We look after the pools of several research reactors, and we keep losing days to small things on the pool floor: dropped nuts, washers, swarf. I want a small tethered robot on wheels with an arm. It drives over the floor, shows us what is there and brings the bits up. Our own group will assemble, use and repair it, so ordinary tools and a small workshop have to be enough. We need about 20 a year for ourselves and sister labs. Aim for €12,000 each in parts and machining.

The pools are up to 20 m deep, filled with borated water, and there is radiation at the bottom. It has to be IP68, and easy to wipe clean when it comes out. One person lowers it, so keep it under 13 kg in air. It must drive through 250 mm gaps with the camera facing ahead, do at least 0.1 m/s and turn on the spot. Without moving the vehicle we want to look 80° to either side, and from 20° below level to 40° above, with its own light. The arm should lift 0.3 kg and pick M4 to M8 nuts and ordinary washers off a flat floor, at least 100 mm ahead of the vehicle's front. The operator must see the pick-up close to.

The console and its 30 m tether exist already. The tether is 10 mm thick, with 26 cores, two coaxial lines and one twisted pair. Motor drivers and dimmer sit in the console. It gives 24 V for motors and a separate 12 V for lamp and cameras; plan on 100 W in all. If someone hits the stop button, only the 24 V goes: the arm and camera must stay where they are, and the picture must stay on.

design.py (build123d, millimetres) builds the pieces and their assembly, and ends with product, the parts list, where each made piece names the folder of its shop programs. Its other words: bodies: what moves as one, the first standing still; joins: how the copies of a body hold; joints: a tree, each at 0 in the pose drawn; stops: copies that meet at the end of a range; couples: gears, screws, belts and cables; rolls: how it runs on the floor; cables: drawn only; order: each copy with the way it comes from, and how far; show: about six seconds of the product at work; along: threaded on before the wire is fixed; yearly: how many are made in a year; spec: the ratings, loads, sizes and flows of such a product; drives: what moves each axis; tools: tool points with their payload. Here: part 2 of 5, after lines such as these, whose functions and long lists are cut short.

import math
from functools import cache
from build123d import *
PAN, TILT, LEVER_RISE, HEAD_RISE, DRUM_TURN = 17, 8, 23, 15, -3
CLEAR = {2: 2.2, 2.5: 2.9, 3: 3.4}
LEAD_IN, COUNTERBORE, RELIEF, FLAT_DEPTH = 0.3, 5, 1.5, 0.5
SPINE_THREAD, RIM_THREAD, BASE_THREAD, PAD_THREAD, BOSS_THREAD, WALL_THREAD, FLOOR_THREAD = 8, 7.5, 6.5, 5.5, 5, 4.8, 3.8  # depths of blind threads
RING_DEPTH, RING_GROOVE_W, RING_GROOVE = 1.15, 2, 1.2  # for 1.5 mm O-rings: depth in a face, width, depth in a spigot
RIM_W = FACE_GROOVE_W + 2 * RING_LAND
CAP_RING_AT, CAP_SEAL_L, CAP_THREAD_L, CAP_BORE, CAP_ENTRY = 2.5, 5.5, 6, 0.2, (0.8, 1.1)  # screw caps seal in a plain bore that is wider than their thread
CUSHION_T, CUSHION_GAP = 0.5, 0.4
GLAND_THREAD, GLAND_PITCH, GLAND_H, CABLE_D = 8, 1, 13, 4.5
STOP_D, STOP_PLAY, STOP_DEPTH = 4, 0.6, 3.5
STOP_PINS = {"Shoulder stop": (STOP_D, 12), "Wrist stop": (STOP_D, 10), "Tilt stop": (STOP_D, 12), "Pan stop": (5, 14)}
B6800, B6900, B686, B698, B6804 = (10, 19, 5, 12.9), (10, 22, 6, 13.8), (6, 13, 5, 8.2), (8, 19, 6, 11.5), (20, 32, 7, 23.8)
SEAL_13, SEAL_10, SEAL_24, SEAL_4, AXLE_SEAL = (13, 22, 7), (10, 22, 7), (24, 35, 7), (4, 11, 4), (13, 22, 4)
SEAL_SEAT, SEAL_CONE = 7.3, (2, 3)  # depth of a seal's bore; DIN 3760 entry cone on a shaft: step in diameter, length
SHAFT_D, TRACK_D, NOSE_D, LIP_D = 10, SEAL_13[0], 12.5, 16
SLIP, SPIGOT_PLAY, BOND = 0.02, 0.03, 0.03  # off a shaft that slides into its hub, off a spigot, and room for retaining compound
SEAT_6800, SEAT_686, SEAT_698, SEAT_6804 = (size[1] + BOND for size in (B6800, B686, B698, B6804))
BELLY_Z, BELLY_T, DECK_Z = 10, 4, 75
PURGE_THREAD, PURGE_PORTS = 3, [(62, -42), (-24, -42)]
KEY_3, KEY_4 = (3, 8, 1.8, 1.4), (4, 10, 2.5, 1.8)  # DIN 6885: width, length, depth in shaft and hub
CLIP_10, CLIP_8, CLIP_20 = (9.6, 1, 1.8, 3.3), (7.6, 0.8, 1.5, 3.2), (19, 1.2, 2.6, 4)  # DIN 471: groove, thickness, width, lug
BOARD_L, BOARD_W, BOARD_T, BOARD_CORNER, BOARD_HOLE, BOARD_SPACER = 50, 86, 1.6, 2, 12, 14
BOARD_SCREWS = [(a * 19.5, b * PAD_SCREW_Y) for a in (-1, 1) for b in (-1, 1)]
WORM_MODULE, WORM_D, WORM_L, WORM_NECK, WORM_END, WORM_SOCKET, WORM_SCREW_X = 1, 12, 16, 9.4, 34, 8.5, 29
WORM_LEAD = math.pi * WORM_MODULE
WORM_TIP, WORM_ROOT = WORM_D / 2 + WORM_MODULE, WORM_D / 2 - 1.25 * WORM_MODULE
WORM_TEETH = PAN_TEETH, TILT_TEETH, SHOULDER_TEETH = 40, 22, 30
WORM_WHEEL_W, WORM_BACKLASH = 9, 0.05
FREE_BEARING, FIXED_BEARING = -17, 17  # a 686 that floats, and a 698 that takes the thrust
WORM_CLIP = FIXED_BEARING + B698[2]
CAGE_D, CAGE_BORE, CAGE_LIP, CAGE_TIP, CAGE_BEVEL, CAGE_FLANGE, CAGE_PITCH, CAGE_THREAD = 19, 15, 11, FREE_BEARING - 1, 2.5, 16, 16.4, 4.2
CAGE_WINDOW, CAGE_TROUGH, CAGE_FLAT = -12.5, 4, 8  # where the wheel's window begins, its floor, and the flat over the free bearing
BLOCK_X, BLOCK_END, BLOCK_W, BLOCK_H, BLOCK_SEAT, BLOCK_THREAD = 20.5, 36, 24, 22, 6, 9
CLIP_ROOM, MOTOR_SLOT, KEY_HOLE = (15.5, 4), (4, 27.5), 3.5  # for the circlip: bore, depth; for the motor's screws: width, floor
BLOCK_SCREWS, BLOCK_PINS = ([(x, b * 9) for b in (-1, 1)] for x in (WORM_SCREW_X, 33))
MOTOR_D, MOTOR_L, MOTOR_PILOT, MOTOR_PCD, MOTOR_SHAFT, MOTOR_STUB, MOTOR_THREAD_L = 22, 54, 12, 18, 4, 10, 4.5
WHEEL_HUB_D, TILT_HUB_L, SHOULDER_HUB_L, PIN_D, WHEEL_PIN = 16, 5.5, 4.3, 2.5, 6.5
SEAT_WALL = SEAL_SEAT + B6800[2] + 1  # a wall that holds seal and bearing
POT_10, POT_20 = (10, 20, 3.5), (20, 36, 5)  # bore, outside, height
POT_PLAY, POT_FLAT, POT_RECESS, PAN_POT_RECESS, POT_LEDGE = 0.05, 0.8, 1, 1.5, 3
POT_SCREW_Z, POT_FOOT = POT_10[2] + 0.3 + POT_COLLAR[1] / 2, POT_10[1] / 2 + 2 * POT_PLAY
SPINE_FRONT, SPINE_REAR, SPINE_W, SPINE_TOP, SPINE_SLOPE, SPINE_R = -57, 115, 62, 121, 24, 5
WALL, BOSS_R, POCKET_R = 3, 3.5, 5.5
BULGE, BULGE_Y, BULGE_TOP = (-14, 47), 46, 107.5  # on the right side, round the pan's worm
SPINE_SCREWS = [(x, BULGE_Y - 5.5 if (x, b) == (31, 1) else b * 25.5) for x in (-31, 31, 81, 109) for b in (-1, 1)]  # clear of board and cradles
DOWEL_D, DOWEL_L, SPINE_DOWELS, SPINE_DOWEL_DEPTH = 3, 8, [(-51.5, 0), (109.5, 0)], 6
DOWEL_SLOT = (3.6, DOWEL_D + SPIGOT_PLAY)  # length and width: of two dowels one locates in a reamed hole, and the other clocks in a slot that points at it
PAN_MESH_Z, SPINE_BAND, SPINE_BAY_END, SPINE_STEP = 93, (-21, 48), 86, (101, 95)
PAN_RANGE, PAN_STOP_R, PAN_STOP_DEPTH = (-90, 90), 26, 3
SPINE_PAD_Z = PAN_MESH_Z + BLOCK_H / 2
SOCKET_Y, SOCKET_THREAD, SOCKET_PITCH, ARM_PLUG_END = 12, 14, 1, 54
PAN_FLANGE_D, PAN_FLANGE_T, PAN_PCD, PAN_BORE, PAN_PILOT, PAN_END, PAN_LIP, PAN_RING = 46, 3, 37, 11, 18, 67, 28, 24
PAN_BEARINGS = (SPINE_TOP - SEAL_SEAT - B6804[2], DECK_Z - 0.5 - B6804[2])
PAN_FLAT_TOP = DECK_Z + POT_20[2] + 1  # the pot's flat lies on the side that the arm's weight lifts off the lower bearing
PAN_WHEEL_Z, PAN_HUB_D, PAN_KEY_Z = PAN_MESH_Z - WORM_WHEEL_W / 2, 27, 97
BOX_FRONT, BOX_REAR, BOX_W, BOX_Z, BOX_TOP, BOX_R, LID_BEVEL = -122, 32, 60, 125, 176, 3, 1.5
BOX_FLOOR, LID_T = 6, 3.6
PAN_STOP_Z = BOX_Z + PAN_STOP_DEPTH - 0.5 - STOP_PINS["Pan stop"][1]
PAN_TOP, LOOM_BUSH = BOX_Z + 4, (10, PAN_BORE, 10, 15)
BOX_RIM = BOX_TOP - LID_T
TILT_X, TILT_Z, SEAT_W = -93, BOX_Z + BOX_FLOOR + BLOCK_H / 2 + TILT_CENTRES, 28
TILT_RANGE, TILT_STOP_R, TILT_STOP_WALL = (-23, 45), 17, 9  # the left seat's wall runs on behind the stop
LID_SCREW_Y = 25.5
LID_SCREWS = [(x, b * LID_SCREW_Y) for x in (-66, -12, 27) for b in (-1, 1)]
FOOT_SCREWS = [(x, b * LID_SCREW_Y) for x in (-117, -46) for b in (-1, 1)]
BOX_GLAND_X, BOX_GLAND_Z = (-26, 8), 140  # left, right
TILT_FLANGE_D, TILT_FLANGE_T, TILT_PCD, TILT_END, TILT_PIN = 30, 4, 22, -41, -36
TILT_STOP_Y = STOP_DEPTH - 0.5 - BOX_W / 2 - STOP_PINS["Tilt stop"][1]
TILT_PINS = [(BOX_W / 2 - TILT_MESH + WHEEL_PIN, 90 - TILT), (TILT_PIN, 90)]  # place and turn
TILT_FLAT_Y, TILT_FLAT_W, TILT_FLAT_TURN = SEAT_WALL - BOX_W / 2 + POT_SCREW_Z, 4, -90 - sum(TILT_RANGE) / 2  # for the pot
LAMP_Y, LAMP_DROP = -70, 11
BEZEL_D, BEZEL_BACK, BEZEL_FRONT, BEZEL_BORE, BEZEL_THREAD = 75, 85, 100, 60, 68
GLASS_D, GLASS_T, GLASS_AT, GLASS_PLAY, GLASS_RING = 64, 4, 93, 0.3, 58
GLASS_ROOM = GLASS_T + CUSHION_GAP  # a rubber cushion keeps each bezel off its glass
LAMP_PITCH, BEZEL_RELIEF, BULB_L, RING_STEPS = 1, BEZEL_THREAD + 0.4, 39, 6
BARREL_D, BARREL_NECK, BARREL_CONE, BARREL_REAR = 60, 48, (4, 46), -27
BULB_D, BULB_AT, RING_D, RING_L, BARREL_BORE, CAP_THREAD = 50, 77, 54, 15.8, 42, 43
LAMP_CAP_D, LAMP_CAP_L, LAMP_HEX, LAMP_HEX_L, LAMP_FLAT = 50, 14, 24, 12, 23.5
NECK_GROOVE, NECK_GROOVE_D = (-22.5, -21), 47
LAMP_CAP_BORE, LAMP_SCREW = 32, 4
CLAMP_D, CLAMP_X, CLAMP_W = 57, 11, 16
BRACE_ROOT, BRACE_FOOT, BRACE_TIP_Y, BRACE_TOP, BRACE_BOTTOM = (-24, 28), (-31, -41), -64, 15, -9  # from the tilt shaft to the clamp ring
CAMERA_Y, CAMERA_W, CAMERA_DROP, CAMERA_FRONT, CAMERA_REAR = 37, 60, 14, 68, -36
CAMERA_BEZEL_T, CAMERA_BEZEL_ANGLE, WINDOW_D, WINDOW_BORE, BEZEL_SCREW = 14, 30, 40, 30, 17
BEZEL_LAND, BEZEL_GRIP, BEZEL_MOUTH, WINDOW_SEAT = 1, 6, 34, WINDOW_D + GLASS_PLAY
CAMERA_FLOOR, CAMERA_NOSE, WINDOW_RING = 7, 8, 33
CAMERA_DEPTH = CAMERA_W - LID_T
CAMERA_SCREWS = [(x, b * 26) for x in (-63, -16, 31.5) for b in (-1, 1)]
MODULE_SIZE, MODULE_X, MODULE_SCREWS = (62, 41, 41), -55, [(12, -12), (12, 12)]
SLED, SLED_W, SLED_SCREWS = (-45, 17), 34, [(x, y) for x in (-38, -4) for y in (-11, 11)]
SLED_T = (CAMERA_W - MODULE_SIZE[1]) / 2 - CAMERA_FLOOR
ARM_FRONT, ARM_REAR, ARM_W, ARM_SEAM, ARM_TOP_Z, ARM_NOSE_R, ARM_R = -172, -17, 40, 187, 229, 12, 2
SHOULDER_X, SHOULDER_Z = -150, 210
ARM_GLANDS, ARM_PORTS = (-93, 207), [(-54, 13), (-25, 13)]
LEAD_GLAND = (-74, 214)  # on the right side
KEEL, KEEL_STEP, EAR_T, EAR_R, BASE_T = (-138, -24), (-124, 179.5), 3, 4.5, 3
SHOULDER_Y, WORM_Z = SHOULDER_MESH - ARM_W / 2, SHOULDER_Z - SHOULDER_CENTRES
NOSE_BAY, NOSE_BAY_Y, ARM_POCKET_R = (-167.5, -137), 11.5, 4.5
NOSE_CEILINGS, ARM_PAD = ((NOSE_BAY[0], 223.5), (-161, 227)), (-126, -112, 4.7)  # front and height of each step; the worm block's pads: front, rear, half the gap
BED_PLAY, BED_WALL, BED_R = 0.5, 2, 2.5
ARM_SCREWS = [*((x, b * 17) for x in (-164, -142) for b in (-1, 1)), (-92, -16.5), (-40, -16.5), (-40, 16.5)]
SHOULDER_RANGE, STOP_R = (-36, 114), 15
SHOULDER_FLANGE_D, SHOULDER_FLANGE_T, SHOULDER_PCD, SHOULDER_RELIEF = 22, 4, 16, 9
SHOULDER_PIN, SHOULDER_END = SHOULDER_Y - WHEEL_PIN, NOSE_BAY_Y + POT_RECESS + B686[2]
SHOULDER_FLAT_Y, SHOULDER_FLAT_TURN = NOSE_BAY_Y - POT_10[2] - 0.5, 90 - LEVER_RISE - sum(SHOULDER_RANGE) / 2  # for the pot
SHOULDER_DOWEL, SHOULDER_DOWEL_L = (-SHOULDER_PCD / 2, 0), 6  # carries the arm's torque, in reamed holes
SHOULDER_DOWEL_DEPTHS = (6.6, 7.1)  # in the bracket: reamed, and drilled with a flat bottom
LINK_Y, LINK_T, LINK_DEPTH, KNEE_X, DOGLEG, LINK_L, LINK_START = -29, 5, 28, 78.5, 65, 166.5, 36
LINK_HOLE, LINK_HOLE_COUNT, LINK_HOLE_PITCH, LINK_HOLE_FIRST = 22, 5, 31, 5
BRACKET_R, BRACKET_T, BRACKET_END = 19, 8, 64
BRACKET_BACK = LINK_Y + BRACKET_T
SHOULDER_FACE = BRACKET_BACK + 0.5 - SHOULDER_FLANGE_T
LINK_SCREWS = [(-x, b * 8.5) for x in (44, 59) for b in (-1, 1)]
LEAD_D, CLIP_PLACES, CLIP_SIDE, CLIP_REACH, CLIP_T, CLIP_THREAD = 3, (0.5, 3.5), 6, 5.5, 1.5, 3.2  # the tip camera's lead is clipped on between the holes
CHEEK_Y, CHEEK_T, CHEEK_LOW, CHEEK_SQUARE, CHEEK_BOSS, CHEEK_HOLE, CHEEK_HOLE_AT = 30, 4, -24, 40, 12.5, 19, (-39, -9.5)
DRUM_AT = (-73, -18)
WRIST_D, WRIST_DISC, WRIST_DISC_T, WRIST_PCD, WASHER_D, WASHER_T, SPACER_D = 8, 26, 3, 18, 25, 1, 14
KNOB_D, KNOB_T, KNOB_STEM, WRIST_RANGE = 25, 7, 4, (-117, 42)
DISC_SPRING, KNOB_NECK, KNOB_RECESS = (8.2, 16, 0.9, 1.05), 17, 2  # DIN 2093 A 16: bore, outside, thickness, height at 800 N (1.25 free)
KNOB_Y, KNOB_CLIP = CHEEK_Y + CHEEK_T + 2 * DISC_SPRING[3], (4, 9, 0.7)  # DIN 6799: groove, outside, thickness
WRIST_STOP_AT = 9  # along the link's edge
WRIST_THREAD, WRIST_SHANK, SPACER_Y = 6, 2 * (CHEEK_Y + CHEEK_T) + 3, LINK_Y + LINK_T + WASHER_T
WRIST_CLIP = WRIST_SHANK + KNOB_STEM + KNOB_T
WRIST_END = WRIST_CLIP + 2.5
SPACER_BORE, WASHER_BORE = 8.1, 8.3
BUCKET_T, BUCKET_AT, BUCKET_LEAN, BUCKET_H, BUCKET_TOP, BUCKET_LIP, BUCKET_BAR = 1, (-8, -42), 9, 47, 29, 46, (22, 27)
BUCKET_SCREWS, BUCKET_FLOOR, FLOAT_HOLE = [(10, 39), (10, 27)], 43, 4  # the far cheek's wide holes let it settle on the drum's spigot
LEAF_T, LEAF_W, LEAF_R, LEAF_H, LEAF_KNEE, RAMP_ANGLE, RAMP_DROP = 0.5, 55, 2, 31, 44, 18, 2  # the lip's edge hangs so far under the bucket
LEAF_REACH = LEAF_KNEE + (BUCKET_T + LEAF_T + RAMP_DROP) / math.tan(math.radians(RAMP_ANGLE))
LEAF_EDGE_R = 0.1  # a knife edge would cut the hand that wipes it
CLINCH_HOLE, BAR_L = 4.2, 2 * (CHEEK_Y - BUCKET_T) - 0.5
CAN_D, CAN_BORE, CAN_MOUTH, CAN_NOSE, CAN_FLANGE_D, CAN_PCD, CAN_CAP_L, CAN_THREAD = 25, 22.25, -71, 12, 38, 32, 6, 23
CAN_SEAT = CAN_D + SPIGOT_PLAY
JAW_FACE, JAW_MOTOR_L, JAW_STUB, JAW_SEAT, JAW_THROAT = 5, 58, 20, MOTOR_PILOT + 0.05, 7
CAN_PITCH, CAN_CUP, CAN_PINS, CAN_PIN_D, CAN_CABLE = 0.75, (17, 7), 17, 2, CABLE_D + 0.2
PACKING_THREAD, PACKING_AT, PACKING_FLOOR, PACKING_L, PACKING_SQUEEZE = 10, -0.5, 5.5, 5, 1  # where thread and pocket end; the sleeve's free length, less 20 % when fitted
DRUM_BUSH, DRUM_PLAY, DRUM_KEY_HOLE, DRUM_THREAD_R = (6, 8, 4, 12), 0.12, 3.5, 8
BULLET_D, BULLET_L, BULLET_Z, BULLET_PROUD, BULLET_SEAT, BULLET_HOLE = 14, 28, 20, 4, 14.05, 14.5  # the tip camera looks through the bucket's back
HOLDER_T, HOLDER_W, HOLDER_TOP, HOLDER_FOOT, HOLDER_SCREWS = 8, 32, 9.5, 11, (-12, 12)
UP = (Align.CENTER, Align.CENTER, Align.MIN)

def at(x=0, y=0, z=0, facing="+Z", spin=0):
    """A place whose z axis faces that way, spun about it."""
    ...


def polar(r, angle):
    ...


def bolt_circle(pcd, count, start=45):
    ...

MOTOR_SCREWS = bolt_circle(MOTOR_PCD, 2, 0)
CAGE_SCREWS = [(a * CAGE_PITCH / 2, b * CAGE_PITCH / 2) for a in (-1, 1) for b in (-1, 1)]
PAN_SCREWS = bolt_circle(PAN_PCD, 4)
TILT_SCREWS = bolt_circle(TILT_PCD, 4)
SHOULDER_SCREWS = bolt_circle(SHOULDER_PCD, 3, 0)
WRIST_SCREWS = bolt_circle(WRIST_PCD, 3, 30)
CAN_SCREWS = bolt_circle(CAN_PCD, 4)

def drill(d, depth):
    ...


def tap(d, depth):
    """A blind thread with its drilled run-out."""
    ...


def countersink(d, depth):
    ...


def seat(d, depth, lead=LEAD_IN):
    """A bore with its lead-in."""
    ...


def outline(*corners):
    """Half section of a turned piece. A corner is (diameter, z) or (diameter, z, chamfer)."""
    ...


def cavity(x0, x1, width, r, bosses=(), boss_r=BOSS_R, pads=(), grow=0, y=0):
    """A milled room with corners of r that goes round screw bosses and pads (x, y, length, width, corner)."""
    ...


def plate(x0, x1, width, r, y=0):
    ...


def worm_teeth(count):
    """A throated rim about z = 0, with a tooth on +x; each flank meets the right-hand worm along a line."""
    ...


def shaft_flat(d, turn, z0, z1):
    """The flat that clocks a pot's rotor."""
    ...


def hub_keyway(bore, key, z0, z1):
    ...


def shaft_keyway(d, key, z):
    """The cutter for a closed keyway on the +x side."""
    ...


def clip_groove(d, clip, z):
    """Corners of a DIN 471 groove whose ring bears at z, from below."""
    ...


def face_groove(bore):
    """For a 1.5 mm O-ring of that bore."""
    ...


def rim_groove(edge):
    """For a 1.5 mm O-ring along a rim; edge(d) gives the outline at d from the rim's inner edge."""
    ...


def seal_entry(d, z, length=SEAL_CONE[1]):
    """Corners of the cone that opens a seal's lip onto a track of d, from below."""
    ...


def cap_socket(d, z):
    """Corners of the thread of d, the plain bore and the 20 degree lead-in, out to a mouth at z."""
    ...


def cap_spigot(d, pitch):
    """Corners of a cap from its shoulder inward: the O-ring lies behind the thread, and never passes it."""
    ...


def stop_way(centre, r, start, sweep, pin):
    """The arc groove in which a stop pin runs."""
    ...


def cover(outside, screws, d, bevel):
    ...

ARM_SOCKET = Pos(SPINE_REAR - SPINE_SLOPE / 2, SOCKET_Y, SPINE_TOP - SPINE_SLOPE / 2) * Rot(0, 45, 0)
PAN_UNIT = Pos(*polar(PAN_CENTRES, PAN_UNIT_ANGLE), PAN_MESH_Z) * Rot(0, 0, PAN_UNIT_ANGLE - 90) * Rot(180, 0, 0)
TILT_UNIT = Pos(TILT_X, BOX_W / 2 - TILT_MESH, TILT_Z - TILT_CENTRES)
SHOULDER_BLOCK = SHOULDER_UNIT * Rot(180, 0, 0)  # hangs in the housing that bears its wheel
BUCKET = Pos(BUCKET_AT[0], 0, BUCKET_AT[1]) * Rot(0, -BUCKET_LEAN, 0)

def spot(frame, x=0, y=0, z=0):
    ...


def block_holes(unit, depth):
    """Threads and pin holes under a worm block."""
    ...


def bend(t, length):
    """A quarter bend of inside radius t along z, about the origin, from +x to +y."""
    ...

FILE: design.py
def make_junction_board():
    with BuildPart() as board:
        with BuildSketch():
            RectangleRounded(BOARD_L, BOARD_W, BOARD_CORNER)
            Circle(BOARD_HOLE / 2, mode=Mode.SUBTRACT)
            with Locations(*BOARD_SCREWS):
                Circle(1.6, mode=Mode.SUBTRACT)
        extrude(amount=BOARD_T)
    return board.part


# Worm unit


def make_worm_block():
    """Holds the motor, and shuts the thrust bearing in."""
    length = BLOCK_END - BLOCK_X
    with BuildPart() as block:
        with Locations((BLOCK_X + length / 2, 0, 0)):
            Box(length, BLOCK_W, BLOCK_H)
        with Locations(at(BLOCK_X, facing="-X")):
            drill(SEAT_698, WORM_CLIP - BLOCK_X)
            drill(*CLIP_ROOM)
            drill(MOTOR_PILOT, length)
            with Locations(*MOTOR_SCREWS):
                drill(CLEAR[2], length)
            with Locations(*CAGE_SCREWS):
                tap(2, CAGE_THREAD)
        with BuildSketch(Plane.YZ.offset(BLOCK_X)):  # for the heads of the motor's screws
            with GridLocations(0, MOTOR_PCD + MOTOR_SLOT[0], 1, 2):
                SlotCenterToCenter(MOTOR_SLOT[0], MOTOR_SLOT[0], rotation=90)
        extrude(amount=MOTOR_SLOT[1] - BLOCK_X, mode=Mode.SUBTRACT)
        with BuildSketch(Plane.XY.offset(BLOCK_SEAT)):  # for the heads of its own
            for x, y in BLOCK_SCREWS:
                add(plate(x - COUNTERBORE / 2, BLOCK_END + COUNTERBORE, 2 * COUNTERBORE, COUNTERBORE / 2, y + math.copysign(COUNTERBORE / 2, y)))
        extrude(amount=BLOCK_H / 2, mode=Mode.SUBTRACT)
        for d, places in ((CLEAR[2.5], BLOCK_SCREWS), (PIN_D, BLOCK_PINS)):
            with Locations(*[(x, y, BLOCK_SEAT) for x, y in places]):
                drill(d, BLOCK_H)
        with Locations(at(WORM_SCREW_X, BLOCK_W / 2, 0, "+Y")):  # the key reaches the worm's set screw here
            drill(KEY_HOLE, BLOCK_W)
    return block.part


def make_worm_cage():
    """Bears the worm on both sides of the wheel, which comes in from +x; the trough holds the mesh's grease."""
    with BuildPart() as cage:
        revolve(outline((0, CAGE_TIP), (CAGE_D, CAGE_TIP, CAGE_BEVEL), (CAGE_D, CAGE_FLANGE), (0, CAGE_FLANGE)), Axis.Z)
        with Locations((0, 0, CAGE_FLANGE)):
            Box(BLOCK_H, BLOCK_H, BLOCK_X - CAGE_FLANGE, align=UP)
        with Locations((0, 0, BLOCK_X)):
            seat(SEAT_698, BLOCK_X - FIXED_BEARING)
            drill(CAGE_BORE, BLOCK_X - FREE_BEARING - B686[2])
            drill(SEAT_686, BLOCK_X - FREE_BEARING)
            drill(CAGE_LIP, BLOCK_X - CAGE_TIP)
            with Locations(*CAGE_SCREWS):
                drill(CLEAR[2], BLOCK_X - CAGE_FLANGE)
        for x, z in ((CAGE_TROUGH, CAGE_WINDOW), (CAGE_FLAT, CAGE_TIP)):
            with Locations((x, 0, z)):
                Box(CAGE_D, CAGE_D, CAGE_FLANGE - z, align=(Align.MIN, Align.CENTER, Align.MIN), mode=Mode.SUBTRACT)
    return cage.part


def worm_gap(r):
    """Half the width of the worm's groove at radius r."""
    return WORM_LEAD / 4 + WORM_BACKLASH / 2 + (r - WORM_D / 2) * math.tan(math.radians(20))


def make_worm():
    end, free, fixed, shoulder = WORM_L / 2, B686[0] - SLIP, B698[0], FREE_BEARING + B686[2] + 0.5
    with BuildSketch(Plane.XZ) as section:
        Polygon(*[(r, side * worm_gap(r)) for r, side in ((WORM_ROOT, -1), (WORM_TIP + 0.2, -1), (WORM_TIP + 0.2, 1), (WORM_ROOT, 1))], align=None)
    groove = sweep(section.sketch, Helix(WORM_LEAD, WORM_LEAD, WORM_D / 2), is_frenet=True)
    with BuildPart() as worm:
        revolve(outline((0, FREE_BEARING), (free, FREE_BEARING, LEAD_IN), (free, shoulder), (WORM_NECK, shoulder, 0.5), (WORM_NECK, -end), (2 * WORM_TIP, 1 - end), (2 * WORM_TIP, end - 1),
                        (WORM_NECK, end), (WORM_NECK, FIXED_BEARING), (fixed, FIXED_BEARING), *clip_groove(fixed, CLIP_8, WORM_CLIP + CLIP_8[1] + 0.1)[:3],
                        (fixed - SLIP, WORM_CLIP + CLIP_8[1] + 0.1), (fixed - SLIP, WORM_END, LEAD_IN), (0, WORM_END)), Axis.Z)
        for turn in range(-3, 3):
            add(Pos(0, 0, turn * WORM_LEAD) * groove, mode=Mode.SUBTRACT)
        with Locations((0, 0, WORM_END)):
            seat(MOTOR_SHAFT, WORM_SOCKET)
        with Locations(at(0, fixed / 2, WORM_SCREW_X, "+Y")):
            drill(3, fixed / 2)
    return worm.part


def pinned_wheel(count, hub_length):
    face = WORM_WHEEL_W / 2
    hub = face + hub_length
    with BuildPart() as wheel:
        add(worm_teeth(count))
        revolve(outline((0, 0), (WHEEL_HUB_D, 0), (WHEEL_HUB_D, hub - 0.2), (NOSE_D, hub - 0.2), (NOSE_D, hub + 1), (0, hub + 1)), Axis.Z)
        with Locations((0, 0, hub + 1)):
            seat(SHAFT_D, hub + 1 + face)
        with Locations(at(WHEEL_HUB_D / 2, 0, WHEEL_PIN, "+X")):
            drill(PIN_D, WHEEL_HUB_D)
    return wheel.part


def make_worm_wheel():
    return pinned_wheel(SHOULDER_TEETH, SHOULDER_HUB_L)


def make_tilt_wheel():
    return pinned_wheel(TILT_TEETH, TILT_HUB_L)


def make_pan_wheel():
    face, nose = WORM_WHEEL_W / 2, PAN_BEARINGS[0] - PAN_MESH_Z
    with BuildPart() as wheel:
        add(worm_teeth(PAN_TEETH))
        revolve(outline((0, 0), (PAN_HUB_D, 0), (PAN_HUB_D, nose - 3.2), (B6804[3] - 0.4, nose - 3.2), (B6804[3] - 0.4, nose), (0, nose)), Axis.Z)
        with Locations((0, 0, nose)):
            seat(B6804[0], nose + face)
        hub_keyway(B6804[0], KEY_4, -face, nose)
    return wheel.part


# Spine


def spine_rim(grow):
    """The spine's outline, so far from the inner edge of its rim; the screws come from the hull, and lie inside the O-ring."""
    with BuildSketch() as plan:
        add(plate(SPINE_FRONT, SPINE_REAR, SPINE_W, SPINE_R))
        add(plate(*BULGE, BULGE_Y, SPINE_R, BULGE_Y / 2))
        offset(amount=POCKET_R)
        offset(amount=grow - RIM_W - POCKET_R)
    return plan.sketch


def spine_room(x0=SPINE_FRONT + RIM_W, x1=SPINE_REAR - RIM_W):
    side, length = SPINE_W / 2 - RIM_W, SPINE_REAR - SPINE_FRONT
    beside = [(x + way * (length / 2 - RIM_W), side + BULGE_Y / 2, length, BULGE_Y, POCKET_R) for x, way in zip(BULGE, (-1, 1))]
    return cavity(x0, x1, side + BULGE_Y - RIM_W, POCKET_R, SPINE_SCREWS + SPINE_DOWELS, pads=beside, y=(BULGE_Y - RIM_W - side) / 2)


def make_spine():
    with BuildPart() as spine:
        for plan, top in ((plate(SPINE_FRONT, SPINE_REAR, SPINE_W, SPINE_R), SPINE_TOP), (spine_rim(RIM_W), BULGE_TOP)):
            with BuildSketch(Plane.XY.offset(DECK_Z)):
                add(plan)
            extrude(amount=top - DECK_Z)
        with Locations(ARM_SOCKET):
            Box(2 * SPINE_SLOPE, 2 * SPINE_W, SPINE_SLOPE, align=UP, mode=Mode.SUBTRACT)
        rooms = ((spine_room(), SPINE_STEP[1]), (spine_room(x1=SPINE_STEP[0]), SPINE_PAD_Z),
                 (spine_room(x1=SPINE_BAND[0]), SPINE_TOP - WALL), (spine_room(SPINE_BAND[1], SPINE_BAY_END), SPINE_TOP - WALL),
                 (rim_groove(spine_rim), DECK_Z + RING_DEPTH))
        for room, ceiling in rooms:
            with BuildSketch(Plane.XY.offset(DECK_Z)):
                add(room)
            extrude(amount=ceiling - DECK_Z, mode=Mode.SUBTRACT)
        with Locations((0, 0, SPINE_TOP)):
            seat(SEAL_24[1], SEAL_SEAT, 0.5)
            drill(SEAT_6804, SPINE_TOP - PAN_BEARINGS[0])
            drill(PAN_LIP, SPINE_TOP - SPINE_PAD_Z)
        with Locations(*[at(x, y, DECK_Z, "-Z") for x, y in SPINE_SCREWS]):
            tap(3, SPINE_THREAD)
        with Locations(at(*SPINE_DOWELS[0], DECK_Z, "-Z")):
            drill(DOWEL_D, SPINE_DOWEL_DEPTH)
        with BuildSketch(Plane.XY.offset(DECK_Z)):
            with Locations(SPINE_DOWELS[1]):
                SlotOverall(*DOWEL_SLOT)
        extrude(amount=SPINE_DOWEL_DEPTH, mode=Mode.SUBTRACT)
        block_holes(PAN_UNIT, BLOCK_THREAD)
        with Locations((PAN_STOP_R, 0, SPINE_TOP)):
            drill(STOP_PINS["Pan stop"][0], SPINE_TOP - PAN_STOP_Z)
        with Locations(ARM_SOCKET):  # M14 x 1
            drill(SOCKET_THREAD, SPINE_SLOPE)
    return spine.part


def make_pan_shaft():
    d, flange, shoulder = B6804[0], BOX_Z - PAN_FLANGE_T, PAN_BEARINGS[0] + B6804[2]
    with BuildPart() as shaft:
        revolve(outline((PAN_BORE, PAN_END, 0.5), (d - SLIP, PAN_END, 0.5), *clip_groove(d - SLIP, CLIP_20, PAN_WHEEL_Z), (d - SLIP, PAN_BEARINGS[0] - 0.5), (d, PAN_BEARINGS[0]),
                        (d, shoulder), *seal_entry(SEAL_24[0], shoulder), (SEAL_24[0], flange), (PAN_FLANGE_D, flange, LEAD_IN), (PAN_FLANGE_D, BOX_Z),
                        (PAN_PILOT - SPIGOT_PLAY, BOX_Z), (PAN_PILOT - SPIGOT_PLAY, PAN_TOP, 0.5), (PAN_BORE, PAN_TOP, 0.5)), Axis.Z)
        add(shaft_keyway(d, KEY_4, PAN_KEY_Z), mode=Mode.SUBTRACT)
        shaft_flat(d, 180, PAN_END, PAN_FLAT_TOP)
        with Locations(*[at(x, y, flange, "-Z") for x, y in PAN_SCREWS]):
            countersink(3, PAN_FLANGE_T)
    return shaft.part


# Turret


def box_rim(grow, pads=()):
    return cavity(BOX_FRONT + RIM_W, BOX_REAR - RIM_W, BOX_W - 2 * RIM_W, POCKET_R, LID_SCREWS + FOOT_SCREWS, 1.5 + RIM_W, pads, grow)


def box_room(*pads):
    return box_rim(0, [*((TILT_X + more / 2, side * BOX_W / 2, SEAT_W + more, 2 * SEAT_WALL, 2) for side, more in ((-1, TILT_STOP_WALL), (1, 0))), *pads])


def shaft_seat():
    """Seal, bearing and the lip behind it."""
    seat(SEAL_13[1], SEAL_SEAT, 0.5)
    drill(SEAT_6800, SEAL_SEAT + B6800[2])
    drill(LIP_D, SEAT_WALL)


def make_turret_box():
    with BuildPart() as box:
        with BuildSketch(Plane.XY.offset(BOX_Z)):
            add(plate(BOX_FRONT, BOX_REAR, BOX_W, BOX_R))
        extrude(amount=BOX_RIM - BOX_Z)
        ledge = (TILT_X, -BOX_W / 2, POT_10[1] + 4, 2 * (SEAT_WALL + POT_LEDGE), 2)
        for room, floor in ((box_room(ledge), BOX_Z + BOX_FLOOR), (box_room(), TILT_Z - POT_FOOT)):  # the pot's square end stands on the ledge
            with BuildSketch(Plane.XY.offset(floor)):
                add(room)
            extrude(amount=BOX_RIM, mode=Mode.SUBTRACT)
        with BuildSketch(Plane.XY.offset(BOX_RIM)):
            add(rim_groove(box_rim))
        extrude(amount=-RING_DEPTH, mode=Mode.SUBTRACT)
        with BuildSketch(Plane.XY.offset(BOX_Z)):
            add(stop_way((0, 0), PAN_STOP_R, -PAN_RANGE[1], PAN_RANGE[1] - PAN_RANGE[0], "Pan stop"))
        extrude(amount=PAN_STOP_DEPTH, mode=Mode.SUBTRACT)
        with BuildSketch(Plane.XZ.offset(BOX_W / 2)):
            add(stop_way((TILT_X, TILT_Z), TILT_STOP_R, -TILT_RANGE[1], TILT_RANGE[1] - TILT_RANGE[0], "Tilt stop"))
        extrude(amount=-STOP_DEPTH, mode=Mode.SUBTRACT)
        with Locations(*[(x, y, BOX_RIM) for x, y in LID_SCREWS + FOOT_SCREWS]):
            tap(3, RIM_THREAD)
        block_holes(TILT_UNIT, FLOOR_THREAD)
        with Locations(at(0, 0, BOX_Z, "-Z")):
            face_groove(PAN_RING)
            seat(PAN_PILOT, BOX_FLOOR)
            with Locations(*PAN_SCREWS):
                tap(3, FLOOR_THREAD)
        for side, facing, gland in zip((-1, 1), ("-Y", "+Y"), BOX_GLAND_X):
            with Locations(at(TILT_X, side * BOX_W / 2, TILT_Z, facing)):
                shaft_seat()
            with Locations(at(gland, side * BOX_W / 2, BOX_GLAND_Z, facing)):
                drill(GLAND_THREAD, RIM_W + 1)
    return box.part


def make_turret_lid():
    return cover(plate(BOX_FRONT, BOX_REAR, BOX_W, BOX_R), LID_SCREWS + FOOT_SCREWS, 3, LID_BEVEL)


def make_tilt_shaft():
    shoulder, flange, d = BOX_W / 2 - SEAL_SEAT, CAMERA_Y - TILT_FLANGE_T, SHAFT_D - SLIP
    with BuildPart() as shaft:
        revolve(outline((0, TILT_END), *seal_entry(d, TILT_END), (d, shoulder - 5.5), (SHAFT_D, shoulder - 5), (SHAFT_D, shoulder), *seal_entry(TRACK_D, shoulder), (TRACK_D, flange),
                        (TILT_FLANGE_D, flange, LEAD_IN), (TILT_FLANGE_D, CAMERA_Y), (SHAFT_D - SPIGOT_PLAY, CAMERA_Y), (SHAFT_D - SPIGOT_PLAY, CAMERA_Y + 2, LEAD_IN), (0, CAMERA_Y + 2)), Axis.Z)
        with Locations(*[at(x, y, flange, "-Z") for x, y in TILT_SCREWS]):
            countersink(2.5, TILT_FLANGE_T)
        for z, angle in TILT_PINS:
            with Locations(at(0, 0, z, spin=angle) * at(SHAFT_D / 2, 0, 0, "+X")):
                drill(PIN_D, SHAFT_D)
        shaft_flat(SHAFT_D, TILT_FLAT_TURN, TILT_FLAT_Y - TILT_FLAT_W / 2, TILT_FLAT_Y + TILT_FLAT_W / 2)
    return shaft.part


def make_lamp_bracket():
    centre = (LAMP_Y, -LAMP_DROP)
    with BuildPart() as bracket:
        with BuildSketch(Plane.YZ.offset(BRACE_ROOT[0])):
            with Locations(((BRACE_FOOT[0] + BRACE_TIP_Y) / 2, (BRACE_TOP + BRACE_BOTTOM) / 2)):
                Rectangle(BRACE_FOOT[0] - BRACE_TIP_Y, BRACE_TOP - BRACE_BOTTOM)
            with Locations(centre):
                Circle(CLAMP_D / 2 - 0.5, mode=Mode.SUBTRACT)
        extrude(amount=BRACE_ROOT[1] - BRACE_ROOT[0])
        with BuildSketch():
            Polygon(*bracket_plan(), align=None)
        extrude(amount=CLAMP_D, both=True, mode=Mode.INTERSECT)
        with BuildSketch(Plane.YZ.offset(CLAMP_X)):
            with Locations(((BRACE_FOOT[0] + BRACE_TIP_Y) / 2, (BRACE_TOP + BRACE_BOTTOM) / 2)):
                Rectangle(BRACE_FOOT[0] - BRACE_TIP_Y, BRACE_TOP - BRACE_BOTTOM)
            with Locations(centre):
                Circle(CLAMP_D / 2)
            offset(amount=6.5)
            offset(amount=-6.5)
            with Locations(centre):
                Circle(BARREL_NECK / 2, mode=Mode.SUBTRACT)
        extrude(amount=CLAMP_W / 2, both=True)
        with Locations(at(0, BRACE_FOOT[0], 0, "+Y")):
            drill(SHAFT_D, BRACE_FOOT[0] - TILT_END + 0.5)
        with Locations(at(TILT_STOP_R, BRACE_FOOT[0], 0, "+Y")):
            drill(STOP_D, BRACE_FOOT[0] - TILT_STOP_Y)
        with Locations((0, TILT_PIN, BRACE_TOP)):
            drill(PIN_D, BRACE_TOP - BRACE_BOTTOM)
        with Locations(at(CLAMP_X, LAMP_Y, -LAMP_DROP - CLAMP_D / 2, "-Z")):
            drill(LAMP_SCREW, CLAMP_D / 4)  # set screw
    return bracket.part


def bracket_plan():
    return [(BRACE_ROOT[1], BRACE_FOOT[0]), (BRACE_ROOT[0], BRACE_FOOT[0]), (BRACE_ROOT[0], BRACE_FOOT[1]), (CLAMP_X - CLAMP_W / 2, BRACE_TIP_Y),
            (CLAMP_X + CLAMP_W / 2, BRACE_TIP_Y), (BRACE_ROOT[1], BRACE_FOOT[1])]


def make_lamp_barrel():
    rim, neck = BULB_AT - 2, BARREL_NECK - 0.05
    with BuildPart() as barrel:
        revolve(outline((neck, BARREL_REAR, 0.5), (neck, NECK_GROOVE[0]), *((NECK_GROOVE_D, z) for z in NECK_GROOVE), (neck, NECK_GROOVE[1]), (neck, BARREL_CONE[0]), (BARREL_D, BARREL_CONE[1]),
                        (BARREL_D, BEZEL_BACK - 4), (BEZEL_THREAD, BEZEL_BACK), (BEZEL_THREAD, GLASS_AT - 1.5, 0.6), (GLASS_RING, GLASS_AT - 1.5), (GLASS_RING, GLASS_AT),
                        (RING_D, GLASS_AT, LEAD_IN), (RING_D, BULB_AT), (BULB_D + 0.4, BULB_AT), (BULB_D + 0.4, rim), (BULB_D - 2, rim), (BULB_D - 2, BARREL_CONE[1] - 20),
                        (BARREL_BORE, BARREL_CONE[0]), (BARREL_BORE, BARREL_REAR + CAP_SEAL_L + CAP_THREAD_L), *cap_socket(CAP_THREAD, BARREL_REAR)), Axis.Z)
    return barrel.part


def make_lamp_bezel():
    lip = GLASS_AT + GLASS_ROOM
    with BuildPart() as bezel:
        revolve(outline((BEZEL_THREAD, BEZEL_BACK, LEAD_IN), (BEZEL_D, BEZEL_BACK, 1), (BEZEL_D, BEZEL_FRONT, 1.5), (BEZEL_BORE + 5, BEZEL_FRONT), (BEZEL_BORE, lip + 0.5), (BEZEL_BORE, lip),
                        (GLASS_D + GLASS_PLAY, lip), (GLASS_D + GLASS_PLAY, GLASS_AT + 1), (BEZEL_RELIEF, GLASS_AT + 1), (BEZEL_RELIEF, GLASS_AT - 2), (BEZEL_THREAD, GLASS_AT - 2)), Axis.Z)
    return bezel.part


def cushion(bore, d):
    with BuildPart() as washer:
        with BuildSketch():
            Circle(d / 2)
            Circle(bore / 2, mode=Mode.SUBTRACT)
        extrude(amount=CUSHION_T)
    return washer.part


def make_glass_cushion():
    return cushion(BEZEL_BORE, GLASS_D)

def make_window_cushion():
    return cushion(BEZEL_MOUTH, WINDOW_D)


def make_reflector_ring():
    steps, low, high = RING_STEPS, BULB_D - 6, RING_D - 2
    ribs = [(low + (high - low) * k / (steps - 1), RING_L * (k + end) / steps) for k in range(steps) for end in (0, 1)]
    with BuildPart() as ring:
        revolve(outline((RING_D - 0.1, RING_L), (RING_D - 0.1, 0, LEAD_IN), *ribs), Axis.Z)
    return ring.part


def make_lamp_cap():
    back, spigot = -LAMP_CAP_L, cap_spigot(CAP_THREAD, LAMP_PITCH)
    with BuildPart() as cap:
        revolve(outline((0, back), (LAMP_CAP_D, back, 1.5), (LAMP_CAP_D, 0, 0.5), *spigot, (LAMP_CAP_BORE, spigot[-1][1]), (LAMP_CAP_BORE, back + 2.5), (0, back + 2.5)), Axis.Z)
        with BuildSketch(Plane.XY.offset(back)):
            RegularPolygon(LAMP_HEX / 2, 6, major_radius=False, rotation=30)
        extrude(amount=-LAMP_HEX_L)
        with Locations(at(LAMP_FLAT, 0, back / 2, "+X")):
            Box(LAMP_CAP_L, LAMP_CAP_D, 2, align=UP, mode=Mode.SUBTRACT)  # flat for the gland
            drill(GLAND_THREAD, LAMP_CAP_D / 4)
    return cap.part


def camera_room(grow=0):
    return cavity(CAMERA_NOSE - CAMERA_FRONT, -CAMERA_REAR - RIM_W, CAMERA_W - 2 * RIM_W, POCKET_R, CAMERA_SCREWS, 1.25 + RIM_W, grow=grow)


def camera_plate():
    return plate(-CAMERA_FRONT, -CAMERA_REAR, CAMERA_W, 1)


def make_camera_housing():
    """Lies on its inner side, with the lens at -x and the tilt shaft at -y."""
    with BuildPart() as housing:
        extrude(camera_plate(), amount=CAMERA_DEPTH)
        with BuildSketch(Plane.XY.offset(CAMERA_FLOOR)):
            add(camera_room())
        extrude(amount=CAMERA_DEPTH, mode=Mode.SUBTRACT)
        with BuildSketch(Plane.XY.offset(CAMERA_DEPTH)):
            add(rim_groove(camera_room))
        extrude(amount=-RING_DEPTH, mode=Mode.SUBTRACT)
        with Locations(*[(x, y, CAMERA_DEPTH) for x, y in CAMERA_SCREWS]):
            tap(2.5, BOSS_THREAD)
        with Locations(*[(x, y, CAMERA_FLOOR) for x, y in MODULE_SCREWS]):
            tap(2.5, WALL_THREAD)
        with Locations(at(0, -CAMERA_DROP, 0, "-Z")):
            drill(SHAFT_D, 2.5)
            with Locations(*TILT_SCREWS):
                tap(2.5, WALL_THREAD)
        with Locations(at(-CAMERA_FRONT, 0, CAMERA_W / 2, "-X")):
            face_groove(WINDOW_RING)
            drill(WINDOW_BORE, CAMERA_NOSE)
            with GridLocations(2 * BEZEL_SCREW, 2 * BEZEL_SCREW, 2, 2):
                tap(2.5, BOSS_THREAD)
        with Locations(at(-CAMERA_REAR, 0, CAMERA_W / 2, "+X")):
            drill(GLAND_THREAD, RIM_W + 1)
    return housing.part


def make_camera_lid():
    return cover(camera_plate(), CAMERA_SCREWS, 2.5, LEAD_IN)


def make_camera_sled():
    """Holds the block camera upright, by the threads in its side."""
    with BuildPart() as sled:
        extrude(plate(*SLED, SLED_W, 3), amount=SLED_T)
        with Locations(*[(x, y, SLED_T) for x, y in MODULE_SCREWS]):
            drill(CLEAR[2.5], SLED_T)
        with Locations(*[at(x, y, 0, "-Z") for x, y in SLED_SCREWS]):
            countersink(2.5, SLED_T)
    return sled.part


def make_camera_bezel():
    with BuildPart() as bezel:
        Box(CAMERA_W, CAMERA_W, BEZEL_LAND, align=UP)
        extrude(bezel.faces().sort_by(Axis.Z)[-1], amount=CAMERA_BEZEL_T - BEZEL_LAND, taper=CAMERA_BEZEL_ANGLE)
        with Locations(at(facing="-Z")):
            drill(WINDOW_SEAT, GLASS_ROOM)
        with Locations((0, 0, CAMERA_BEZEL_T)):
            seat(BEZEL_MOUTH, CAMERA_BEZEL_T, 1.5)
            with GridLocations(2 * BEZEL_SCREW, 2 * BEZEL_SCREW, 2, 2):
                drill(CLEAR[2.5], CAMERA_BEZEL_T)
                drill(COUNTERBORE, CAMERA_BEZEL_T - BEZEL_GRIP)
    return bezel.part


# Arm


def arm_rim(grow=0):
    """The room at the seam; the worm's cage lies between the front screws."""
    boss, (x, y) = 1.25 + RIM_W, ARM_SCREWS[3]
    nose = [(ARM_FRONT, side * ARM_W / 2, 2 * (x + boss - ARM_FRONT), ARM_W - 2 * (y - boss), boss) for side in (-1, 1)]
    return cavity(ARM_FRONT + RIM_W, ARM_REAR - RIM_W, ARM_W - 2 * RIM_W, ARM_POCKET_R, ARM_SCREWS[4:], boss, nose, grow)


def arm_room(pads=()):
    return cavity(NOSE_BAY[1], ARM_REAR - RIM_W, ARM_W - 2 * RIM_W, ARM_POCKET_R, ARM_SCREWS[4:], 1.25 + RIM_W, pads)


def arm_rooms():
    """Each room with its ceiling: the cage's, the worm block's, the motor's round the block's pads, and the wheel's bay, with a ledge for the pot's square end."""
    front, rear, gap = ARM_PAD
    near, pads = SEAT_WALL - ARM_W / 2, [((front + rear) / 2, SHOULDER_Y + side * (gap + ARM_W / 2), rear - front, ARM_W, 2) for side in (-1, 1)]
    bays = [(NOSE_BAY[0], NOSE_BAY_Y, SHOULDER_Z + POT_FOOT), *((x, NOSE_BAY_Y - POT_LEDGE, z) for x, z in NOSE_CEILINGS)]
    return [(arm_rim(), WORM_Z + CAGE_FLAT + BED_PLAY), (arm_room(), WORM_Z + BLOCK_H / 2), (arm_room(pads), ARM_TOP_Z - WALL),
            *((plate(x, front, far - near, ARM_POCKET_R, (far + near) / 2), z) for x, far, z in bays)]


def arm_plate():
    return plate(ARM_FRONT, ARM_REAR, ARM_W, ARM_R)


def stop_arc():
    """Start and sweep of the stop pin's way, in degrees from +x over the top."""
    start, end = (180 - LEVER_RISE - a for a in SHOULDER_RANGE[::-1])
    return start, end - start


def make_arm_housing():
    bottom = ARM_SEAM
    with BuildPart() as housing:
        with BuildSketch(Plane.XY.offset(bottom)):
            add(arm_plate())
        extrude(amount=ARM_TOP_Z - bottom)
        with BuildSketch(Plane.XZ):
            with Locations((ARM_FRONT, ARM_TOP_Z)):
                Rectangle(ARM_NOSE_R, ARM_NOSE_R, align=(Align.MIN, Align.MAX))
            with Locations((ARM_FRONT + ARM_NOSE_R, ARM_TOP_Z - ARM_NOSE_R)):
                Circle(ARM_NOSE_R, mode=Mode.SUBTRACT)
        extrude(amount=ARM_W, both=True, mode=Mode.SUBTRACT)
        for room, ceiling in (*arm_rooms(), (rim_groove(arm_rim), bottom + RING_DEPTH)):
            with BuildSketch(Plane.XY.offset(bottom)):
                add(room)
            extrude(amount=ceiling - bottom, mode=Mode.SUBTRACT)
        block_holes(SHOULDER_BLOCK, BLOCK_THREAD)
        with Locations(at(SHOULDER_X, -ARM_W / 2, SHOULDER_Z, "-Y")):
            shaft_seat()
            drill(LIP_D, ARM_W / 2 + NOSE_BAY_Y + POT_RECESS)
            drill(SEAT_686, ARM_W / 2 + SHOULDER_END)
            drill(SHOULDER_RELIEF, ARM_W / 2 + SHOULDER_END + 0.5)
        with BuildSketch(Plane.XZ.offset(ARM_W / 2)):
            add(stop_way((SHOULDER_X, SHOULDER_Z), STOP_R, *stop_arc(), "Shoulder stop"))
        extrude(amount=-STOP_DEPTH, mode=Mode.SUBTRACT)
        with Locations(*[at(x, y, bottom, "-Z") for x, y in ARM_SCREWS]):
            tap(2.5, BASE_THREAD)
        with Locations((ARM_GLANDS[0], 0, ARM_TOP_Z), at(ARM_REAR, 0, ARM_GLANDS[1], "+X"), at(LEAD_GLAND[0], ARM_W / 2, LEAD_GLAND[1], "+Y")):
            drill(GLAND_THREAD, RIM_W + 1)
        with Locations(*[(x, y, ARM_TOP_Z) for x, y in ARM_PORTS]):
            drill(PURGE_THREAD, WALL)
    return housing.part


def make_arm_base():
    """The worm unit hangs clear in its bed."""
    beds = [(SHOULDER_X + CAGE_TIP - 0.4, NOSE_BAY[1] + 2 * ARM_POCKET_R, CAGE_D + 2 * BED_PLAY, ARM_POCKET_R, WORM_Z - CAGE_D / 2 - 0.3),
            (NOSE_BAY[1], SHOULDER_X + BLOCK_END + MOTOR_L + 2 * BED_R, BLOCK_W + 2 * BED_PLAY, BED_R, WORM_Z - BLOCK_H / 2 - 0.3)]
    steps = [(plate(KEEL[0] - 2, KEEL[1], ARM_W, ARM_R), KEEL_STEP[1]), (plate(KEEL_STEP[0] - 3, KEEL[1], ARM_W, ARM_R), BOX_TOP),
             *((plate(x0 - BED_WALL, x1, width + 2 * BED_WALL, r + BED_WALL, SHOULDER_Y), max(floor - BED_WALL, BOX_TOP)) for x0, x1, width, r, floor in beds)]
    with BuildPart() as base:
        with BuildSketch(Plane.XY.offset(ARM_SEAM)):
            add(arm_plate())
        extrude(amount=-BASE_T)
        for level in sorted({z for plan, z in steps}):
            with BuildSketch(Plane.XY.offset(level)):
                add([plan for plan, z in steps if z <= level])
                offset(amount=POCKET_R)
                offset(amount=-POCKET_R)
            extrude(amount=ARM_SEAM - level)
        with BuildSketch(Plane.XY.offset(BOX_TOP)):
            add(plate(KEEL_STEP[0] - 3, KEEL[1], ARM_W, ARM_R))
            with Locations(*[(x, 0) for x, y in FOOT_SCREWS[::2]]):
                SlotCenterToCenter(2 * LID_SCREW_Y, 2 * EAR_R, rotation=90)
            offset(amount=2.5)
            offset(amount=-2.5)
            with Locations(*FOOT_SCREWS):
                Circle(CLEAR[3] / 2, mode=Mode.SUBTRACT)
        extrude(amount=EAR_T)
        for x0, x1, width, r, floor in beds:
            with BuildSketch(Plane.XY.offset(ARM_SEAM)):
                add(plate(x0, x1, width, r, SHOULDER_Y))
            extrude(amount=floor - ARM_SEAM, mode=Mode.SUBTRACT)
        for x, y in ARM_SCREWS:
            with Locations((x, y, ARM_SEAM)):
                drill(CLEAR[2.5], BASE_T)
            with Locations((x, y, ARM_SEAM - BASE_T)):
                drill(COUNTERBORE, ARM_SEAM - BOX_TOP)
    return base.part


def make_shoulder_shaft():
    shoulder, d, back = SEAL_SEAT - ARM_W / 2, SHAFT_D - SLIP, SHOULDER_FACE + SHOULDER_FLANGE_T
    with BuildPart() as shaft:
        revolve(outline((0, SHOULDER_FACE), (SHOULDER_FLANGE_D - SPIGOT_PLAY, SHOULDER_FACE, LEAD_IN), (SHOULDER_FLANGE_D - SPIGOT_PLAY, back), (TRACK_D, back),
                        (TRACK_D, shoulder - SEAL_CONE[1]), (TRACK_D - SEAL_CONE[0], shoulder),
                        (SHAFT_D, shoulder), (SHAFT_D, shoulder + 5), (d, shoulder + 5.5), (d, NOSE_BAY_Y, LEAD_IN), (B686[0] - SLIP, NOSE_BAY_Y),
                        (B686[0] - SLIP, SHOULDER_END, LEAD_IN), (0, SHOULDER_END)), Axis.Z)
        shaft_flat(SHAFT_D, SHOULDER_FLAT_TURN, SHOULDER_FLAT_Y, NOSE_BAY_Y)
        for size, places in ((2.5, SHOULDER_SCREWS), (DOWEL_D, [SHOULDER_DOWEL])):
            with Locations(*[at(x, y, SHOULDER_FACE, "-Z") for x, y in places]):
                drill(size, SHOULDER_FLANGE_T)
        with Locations(at(0, 0, SHOULDER_PIN, spin=90 - LEVER_RISE) * at(SHAFT_D / 2, 0, 0, "+X")):
            drill(PIN_D, SHAFT_D)
    return shaft.part


def make_shoulder_bracket():
    """Lies on its back; the link goes toward -x."""
    with BuildPart() as bracket:
        with BuildSketch() as flat:
            Circle(BRACKET_R)
            Rectangle(BRACKET_END, LINK_DEPTH, align=(Align.MAX, Align.CENTER))
            fillet(flat.vertices().filter_by_position(Axis.X, -BRACKET_R, -1), 12)
        extrude(amount=BRACKET_T)
        with Locations((-LINK_START, 0, BRACKET_T)):
            Box(BRACKET_END, LINK_DEPTH, LINK_T, align=(Align.MAX, Align.CENTER, Align.MAX), mode=Mode.SUBTRACT)
        with Locations(at(facing="-Z")):
            seat(SHOULDER_FLANGE_D, BRACKET_BACK - SHOULDER_FACE)
        with Locations(at(*SHOULDER_DOWEL, 0, "-Z")):
            for d, depth in zip((DOWEL_D, DOWEL_D - 0.1), SHOULDER_DOWEL_DEPTHS):
                drill(d, depth)
        with Locations((0, 0, BRACKET_T)):
            for d, places in ((CLEAR[2.5], SHOULDER_SCREWS), (2.5, LINK_SCREWS), (STOP_D, [(-STOP_R, 0)])):
                with Locations(*places):
                    drill(d, BRACKET_T)
    return bracket.part


def along_link(s):
    x, y = polar(s, 180 + DOGLEG)
    return x - KNEE_X, y


def clip_seats():
    """On the link's right face, with x toward its lower edge."""
    return [at(*along_link(LINK_HOLE_FIRST + k * LINK_HOLE_PITCH), 0, "-Z", 90 - DOGLEG) * Pos(CLIP_SIDE, 0, 0) for k in CLIP_PLACES]


def make_link():
    lightening = [along_link(LINK_HOLE_FIRST + k * LINK_HOLE_PITCH) for k in range(LINK_HOLE_COUNT)]
    with BuildPart() as link:
        with BuildSketch():
            with BuildLine():
                Polyline((-LINK_START - 0.1, 0), along_link(0), along_link(LINK_L))
                offset(amount=LINK_DEPTH / 2, kind=Kind.INTERSECTION)
            make_face()
            with Locations((-LINK_START - 0.1, 0)):
                Rectangle(LINK_DEPTH, LINK_DEPTH, align=(Align.MIN, Align.CENTER), mode=Mode.SUBTRACT)
            for d, places in ((LINK_HOLE, lightening), (CLEAR[2.5], LINK_SCREWS), (WRIST_D, [along_link(LINK_L)])):
                with Locations(*places):
                    Circle(d / 2, mode=Mode.SUBTRACT)
        extrude(amount=LINK_T)
        with Locations(*clip_seats()):
            tap(2.5, CLIP_THREAD)
    return link.part


# Head

BUCKET_HOLES = [(p[0], p[2]) for p in (spot(BUCKET, -x, 0, z) for x, z in BUCKET_SCREWS)]
CAN_HOLES = [(DRUM_AT[0] + x, DRUM_AT[1] + y) for x, y in CAN_SCREWS]
WRIST_STOP = spot(Rot(0, 0, HEAD_RISE - LEVER_RISE + DOGLEG + WRIST_RANGE[0]), WRIST_STOP_AT, -(LINK_DEPTH + STOP_D) / 2)[:2]


def cheek(nose):
    """The front corners have the radius nose."""
    half = CHEEK_SQUARE / 2
    with BuildSketch() as flat:
        with Locations(DRUM_AT):
            RectangleRounded(CHEEK_SQUARE, CHEEK_SQUARE, nose)
        with Locations((DRUM_AT[0] + half, DRUM_AT[1])):
            RectangleRounded(half + 4, CHEEK_SQUARE, 2, align=(Align.MAX, Align.CENTER))
        with Locations((1, CHEEK_LOW)):
            RectangleRounded(1 - DRUM_AT[0], DRUM_AT[1] + half - CHEEK_LOW, 2, align=(Align.MAX, Align.MIN))
        Circle(CHEEK_BOSS)
        offset(amount=3)
        offset(amount=-3)
        with Locations(CHEEK_HOLE_AT):
            Circle(CHEEK_HOLE / 2, mode=Mode.SUBTRACT)
        Circle(WRIST_D / 2, mode=Mode.SUBTRACT)
    return flat.sketch


def make_near_cheek():
    with BuildPart() as near:
        extrude(cheek(2), amount=CHEEK_T)
        with Locations((0, 0, CHEEK_T)):
            for d, places in ((CAN_SEAT, [DRUM_AT]), (CLEAR[3], CAN_HOLES), (2.5, WRIST_SCREWS), (STOP_D, [WRIST_STOP])):
                with Locations(*places):
                    drill(d, CHEEK_T)
            with Locations(*BUCKET_HOLES):
                countersink(3, CHEEK_T)
    return near.part


def make_far_cheek():
    with BuildPart() as far:
        extrude(cheek(18), amount=CHEEK_T)
        for d, places in ((DRUM_BUSH[1], [DRUM_AT]), (FLOAT_HOLE, BUCKET_HOLES)):
            with Locations(*[(x, y, CHEEK_T) for x, y in places]):
                drill(d, CHEEK_T)
    return far.part


def make_wrist_bolt():
    shank, d, neck = WRIST_SHANK, WRIST_D - 0.05, WRIST_THREAD - 1.4
    flank = WRIST_CLIP + KNOB_CLIP[2] + 0.1
    with BuildPart() as bolt:
        revolve(outline((0, -WRIST_DISC_T), (WRIST_DISC, -WRIST_DISC_T, 0.5), (WRIST_DISC, 0), (d, 0), (d, shank, 0.5), (neck, shank), (neck, shank + 2),
                        (WRIST_THREAD, shank + 2), (WRIST_THREAD, WRIST_CLIP), (KNOB_CLIP[0], WRIST_CLIP), (KNOB_CLIP[0], flank), (WRIST_THREAD, flank),
                        (WRIST_THREAD, WRIST_END, 0.5), (0, WRIST_END)), Axis.Z)
        with Locations(*[at(x, -y, -WRIST_DISC_T, "-Z") for x, y in WRIST_SCREWS]):
            countersink(2.5, WRIST_DISC_T)
    return bolt.part


def make_wrist_spacer():
    length = CHEEK_Y - WASHER_T - SPACER_Y
    with BuildPart() as spacer:
        revolve(outline((SPACER_BORE, 0), (WASHER_D, 0, 0.5), (WASHER_D, 3), (SPACER_D, 3), (SPACER_D, length - 3), (WASHER_D, length - 3), (WASHER_D, length, 0.5),
                        (SPACER_BORE, length)), Axis.Z)
    return spacer.part


def make_friction_washer():
    with BuildPart() as washer:
        revolve(outline((WASHER_BORE, 0), (WASHER_D, 0), (WASHER_D, WASHER_T), (WASHER_BORE, WASHER_T)), Axis.Z)
    return washer.part


def make_wrist_knob():
    top = KNOB_STEM + KNOB_T
    with BuildPart() as knob:
        revolve(outline((WRIST_THREAD, KNOB_RECESS), (WASHER_BORE, KNOB_RECESS), (WASHER_BORE, 0), (KNOB_NECK, 0, LEAD_IN), (KNOB_NECK, KNOB_STEM), (KNOB_D, KNOB_STEM, 0.8),
                        (KNOB_D, top, 0.8), (WRIST_THREAD, top)), Axis.Z)  # the rim is knurled
    return knob.part


def bucket_side():
    """Corners of a side wall, forward and up."""
    turn = 2 * BUCKET_T
    return [(turn, turn), (BUCKET_LIP, turn), (BUCKET_TOP, BUCKET_H / 2), (BUCKET_TOP, BUCKET_H), (turn, BUCKET_H)]


def back_holes():
    """Size and place across of the holes for the tip camera and its holder."""
    return [(BULLET_HOLE, 0), *((CLEAR[3], y) for y in HOLDER_SCREWS)]


def camera_holes():
    for d, y in back_holes():
        with Locations(at(0, y, BULLET_Z, "+X")):
            drill(d, BUCKET_T + LEAF_T)


def make_bucket_lip():
    """A leaf spring that lines the bucket. Its ramp ends in a rounded edge, which rides on the floor where the blades pass."""
    back, floor = -BUCKET_T, BUCKET_T
    with BuildPart() as lip:
        with BuildSketch(Plane.XZ) as side:
            knee = LEAF_KNEE - LEAF_T * math.tan(math.radians(RAMP_ANGLE / 2))
            heel = LEAF_REACH - LEAF_T / math.sin(math.radians(RAMP_ANGLE))
            corners = [((back - LEAF_T, LEAF_H), 0), ((back - LEAF_T, floor + LEAF_T), LEAF_R), ((-LEAF_KNEE, floor + LEAF_T), LEAF_R + LEAF_T), ((-LEAF_REACH, -RAMP_DROP), LEAF_EDGE_R),
                       ((-heel, -RAMP_DROP), 0), ((-knee, floor), LEAF_R), ((back, floor), LEAF_R + LEAF_T), ((back, LEAF_H), 0)]
            Polygon(*[corner for corner, r in corners[::-1]], align=None)
            for corner, r in corners:
                if r:
                    fillet(side.vertices().sort_by_distance(corner)[0], r)
        extrude(amount=LEAF_W / 2, both=True)
        camera_holes()
    return lip.part


def make_bucket():
    t, turn = BUCKET_T, 2 * BUCKET_T
    width, height, bar = 2 * (CHEEK_Y - turn), BUCKET_H - turn, BUCKET_BAR[1] - BUCKET_BAR[0]
    with BuildPart() as bucket:
        with Locations((-t / 2, 0, turn)):
            Box(t, width, height, align=UP)
        camera_holes()
        with Locations((-(BUCKET_FLOOR + turn) / 2, 0, 0)):
            Box(BUCKET_FLOOR - turn, width, t, align=UP)
        with BuildSketch(Plane.XZ.offset(CHEEK_Y - t), Plane.XZ.offset(-CHEEK_Y)):
            Polygon(*[(-x, z) for x, z in bucket_side()[::-1]], align=None)
            with Locations(*[(-x, z) for x, z in BUCKET_SCREWS]):
                Circle(CLINCH_HOLE / 2, mode=Mode.SUBTRACT)
        extrude(amount=t)
        add(at(-turn, 0, turn, "+Y") * bend(t, width))
        for side, spin in ((1, 0), (-1, -90)):
            add(at(-turn, side * width / 2, turn + height / 2, spin=spin) * bend(t, height))
        add(at(-sum(BUCKET_BAR) / 2, -width / 2, BUCKET_H, "+X", 180) * bend(t, bar))
        with Locations((-sum(BUCKET_BAR) / 2, (BAR_L - width) / 2, BUCKET_H + t)):
            Box(bar, BAR_L, t, align=UP)
    return bucket.part


def make_motor_can():
    flange = (-CHEEK_Y, -CHEEK_Y + CHEEK_T)
    with BuildPart() as can:
        revolve(outline((CAN_D, CAN_MOUTH), (CAN_D, flange[0]), (CAN_FLANGE_D, flange[0]), (CAN_FLANGE_D, flange[1], LEAD_IN), (CAN_D, flange[1]),
                        (CAN_D, CAN_NOSE, 0.5), (SEAL_4[1], CAN_NOSE, LEAD_IN), (SEAL_4[1], CAN_NOSE - SEAL_4[2]), (JAW_THROAT, CAN_NOSE - SEAL_4[2]),
                        (JAW_THROAT, JAW_FACE + 2.2), (JAW_SEAT, JAW_FACE + 2.2), (JAW_SEAT, JAW_FACE), (CAN_BORE, JAW_FACE), (CAN_BORE, CAN_MOUTH + CAP_SEAL_L + CAP_THREAD_L),
                        *cap_socket(CAN_THREAD, CAN_MOUTH)), Axis.Z)
        with Locations(*[(x, y, flange[1]) for x, y in CAN_SCREWS]):
            drill(3, CHEEK_T)
        with Locations(*[(x, y, CAN_NOSE) for x, y in MOTOR_SCREWS]):
            drill(CLEAR[2], CAN_NOSE - JAW_FACE)  # for sealing screws
    return can.part


def make_can_cap():
    """It is screwed home round the loose cable; the packing screw then drives the thrust ring into the pocket, and the sleeve seals and grips the cable."""
    spigot, floor, packing = cap_spigot(CAN_THREAD, CAN_PITCH), PACKING_FLOOR, PACKING_THREAD - GLAND_PITCH
    with BuildPart() as cap:
        revolve(outline((PACKING_THREAD, -CAN_CAP_L), (CAN_D, -CAN_CAP_L, 2), (CAN_D, 0), *spigot, (CAN_CUP[0], spigot[-1][1]), CAN_CUP, (CAN_CABLE, CAN_CUP[1]), (CAN_CABLE, floor),
                        (packing, floor), (packing, PACKING_AT), (PACKING_THREAD, PACKING_AT)), Axis.Z)
        with Locations(*[at(x, y, -CAN_CAP_L, "-Z") for x, y in bolt_circle(CAN_PINS, 2, 0)]):
            drill(CAN_PIN_D, CAN_PIN_D)  # for a pin spanner
    return cap.part
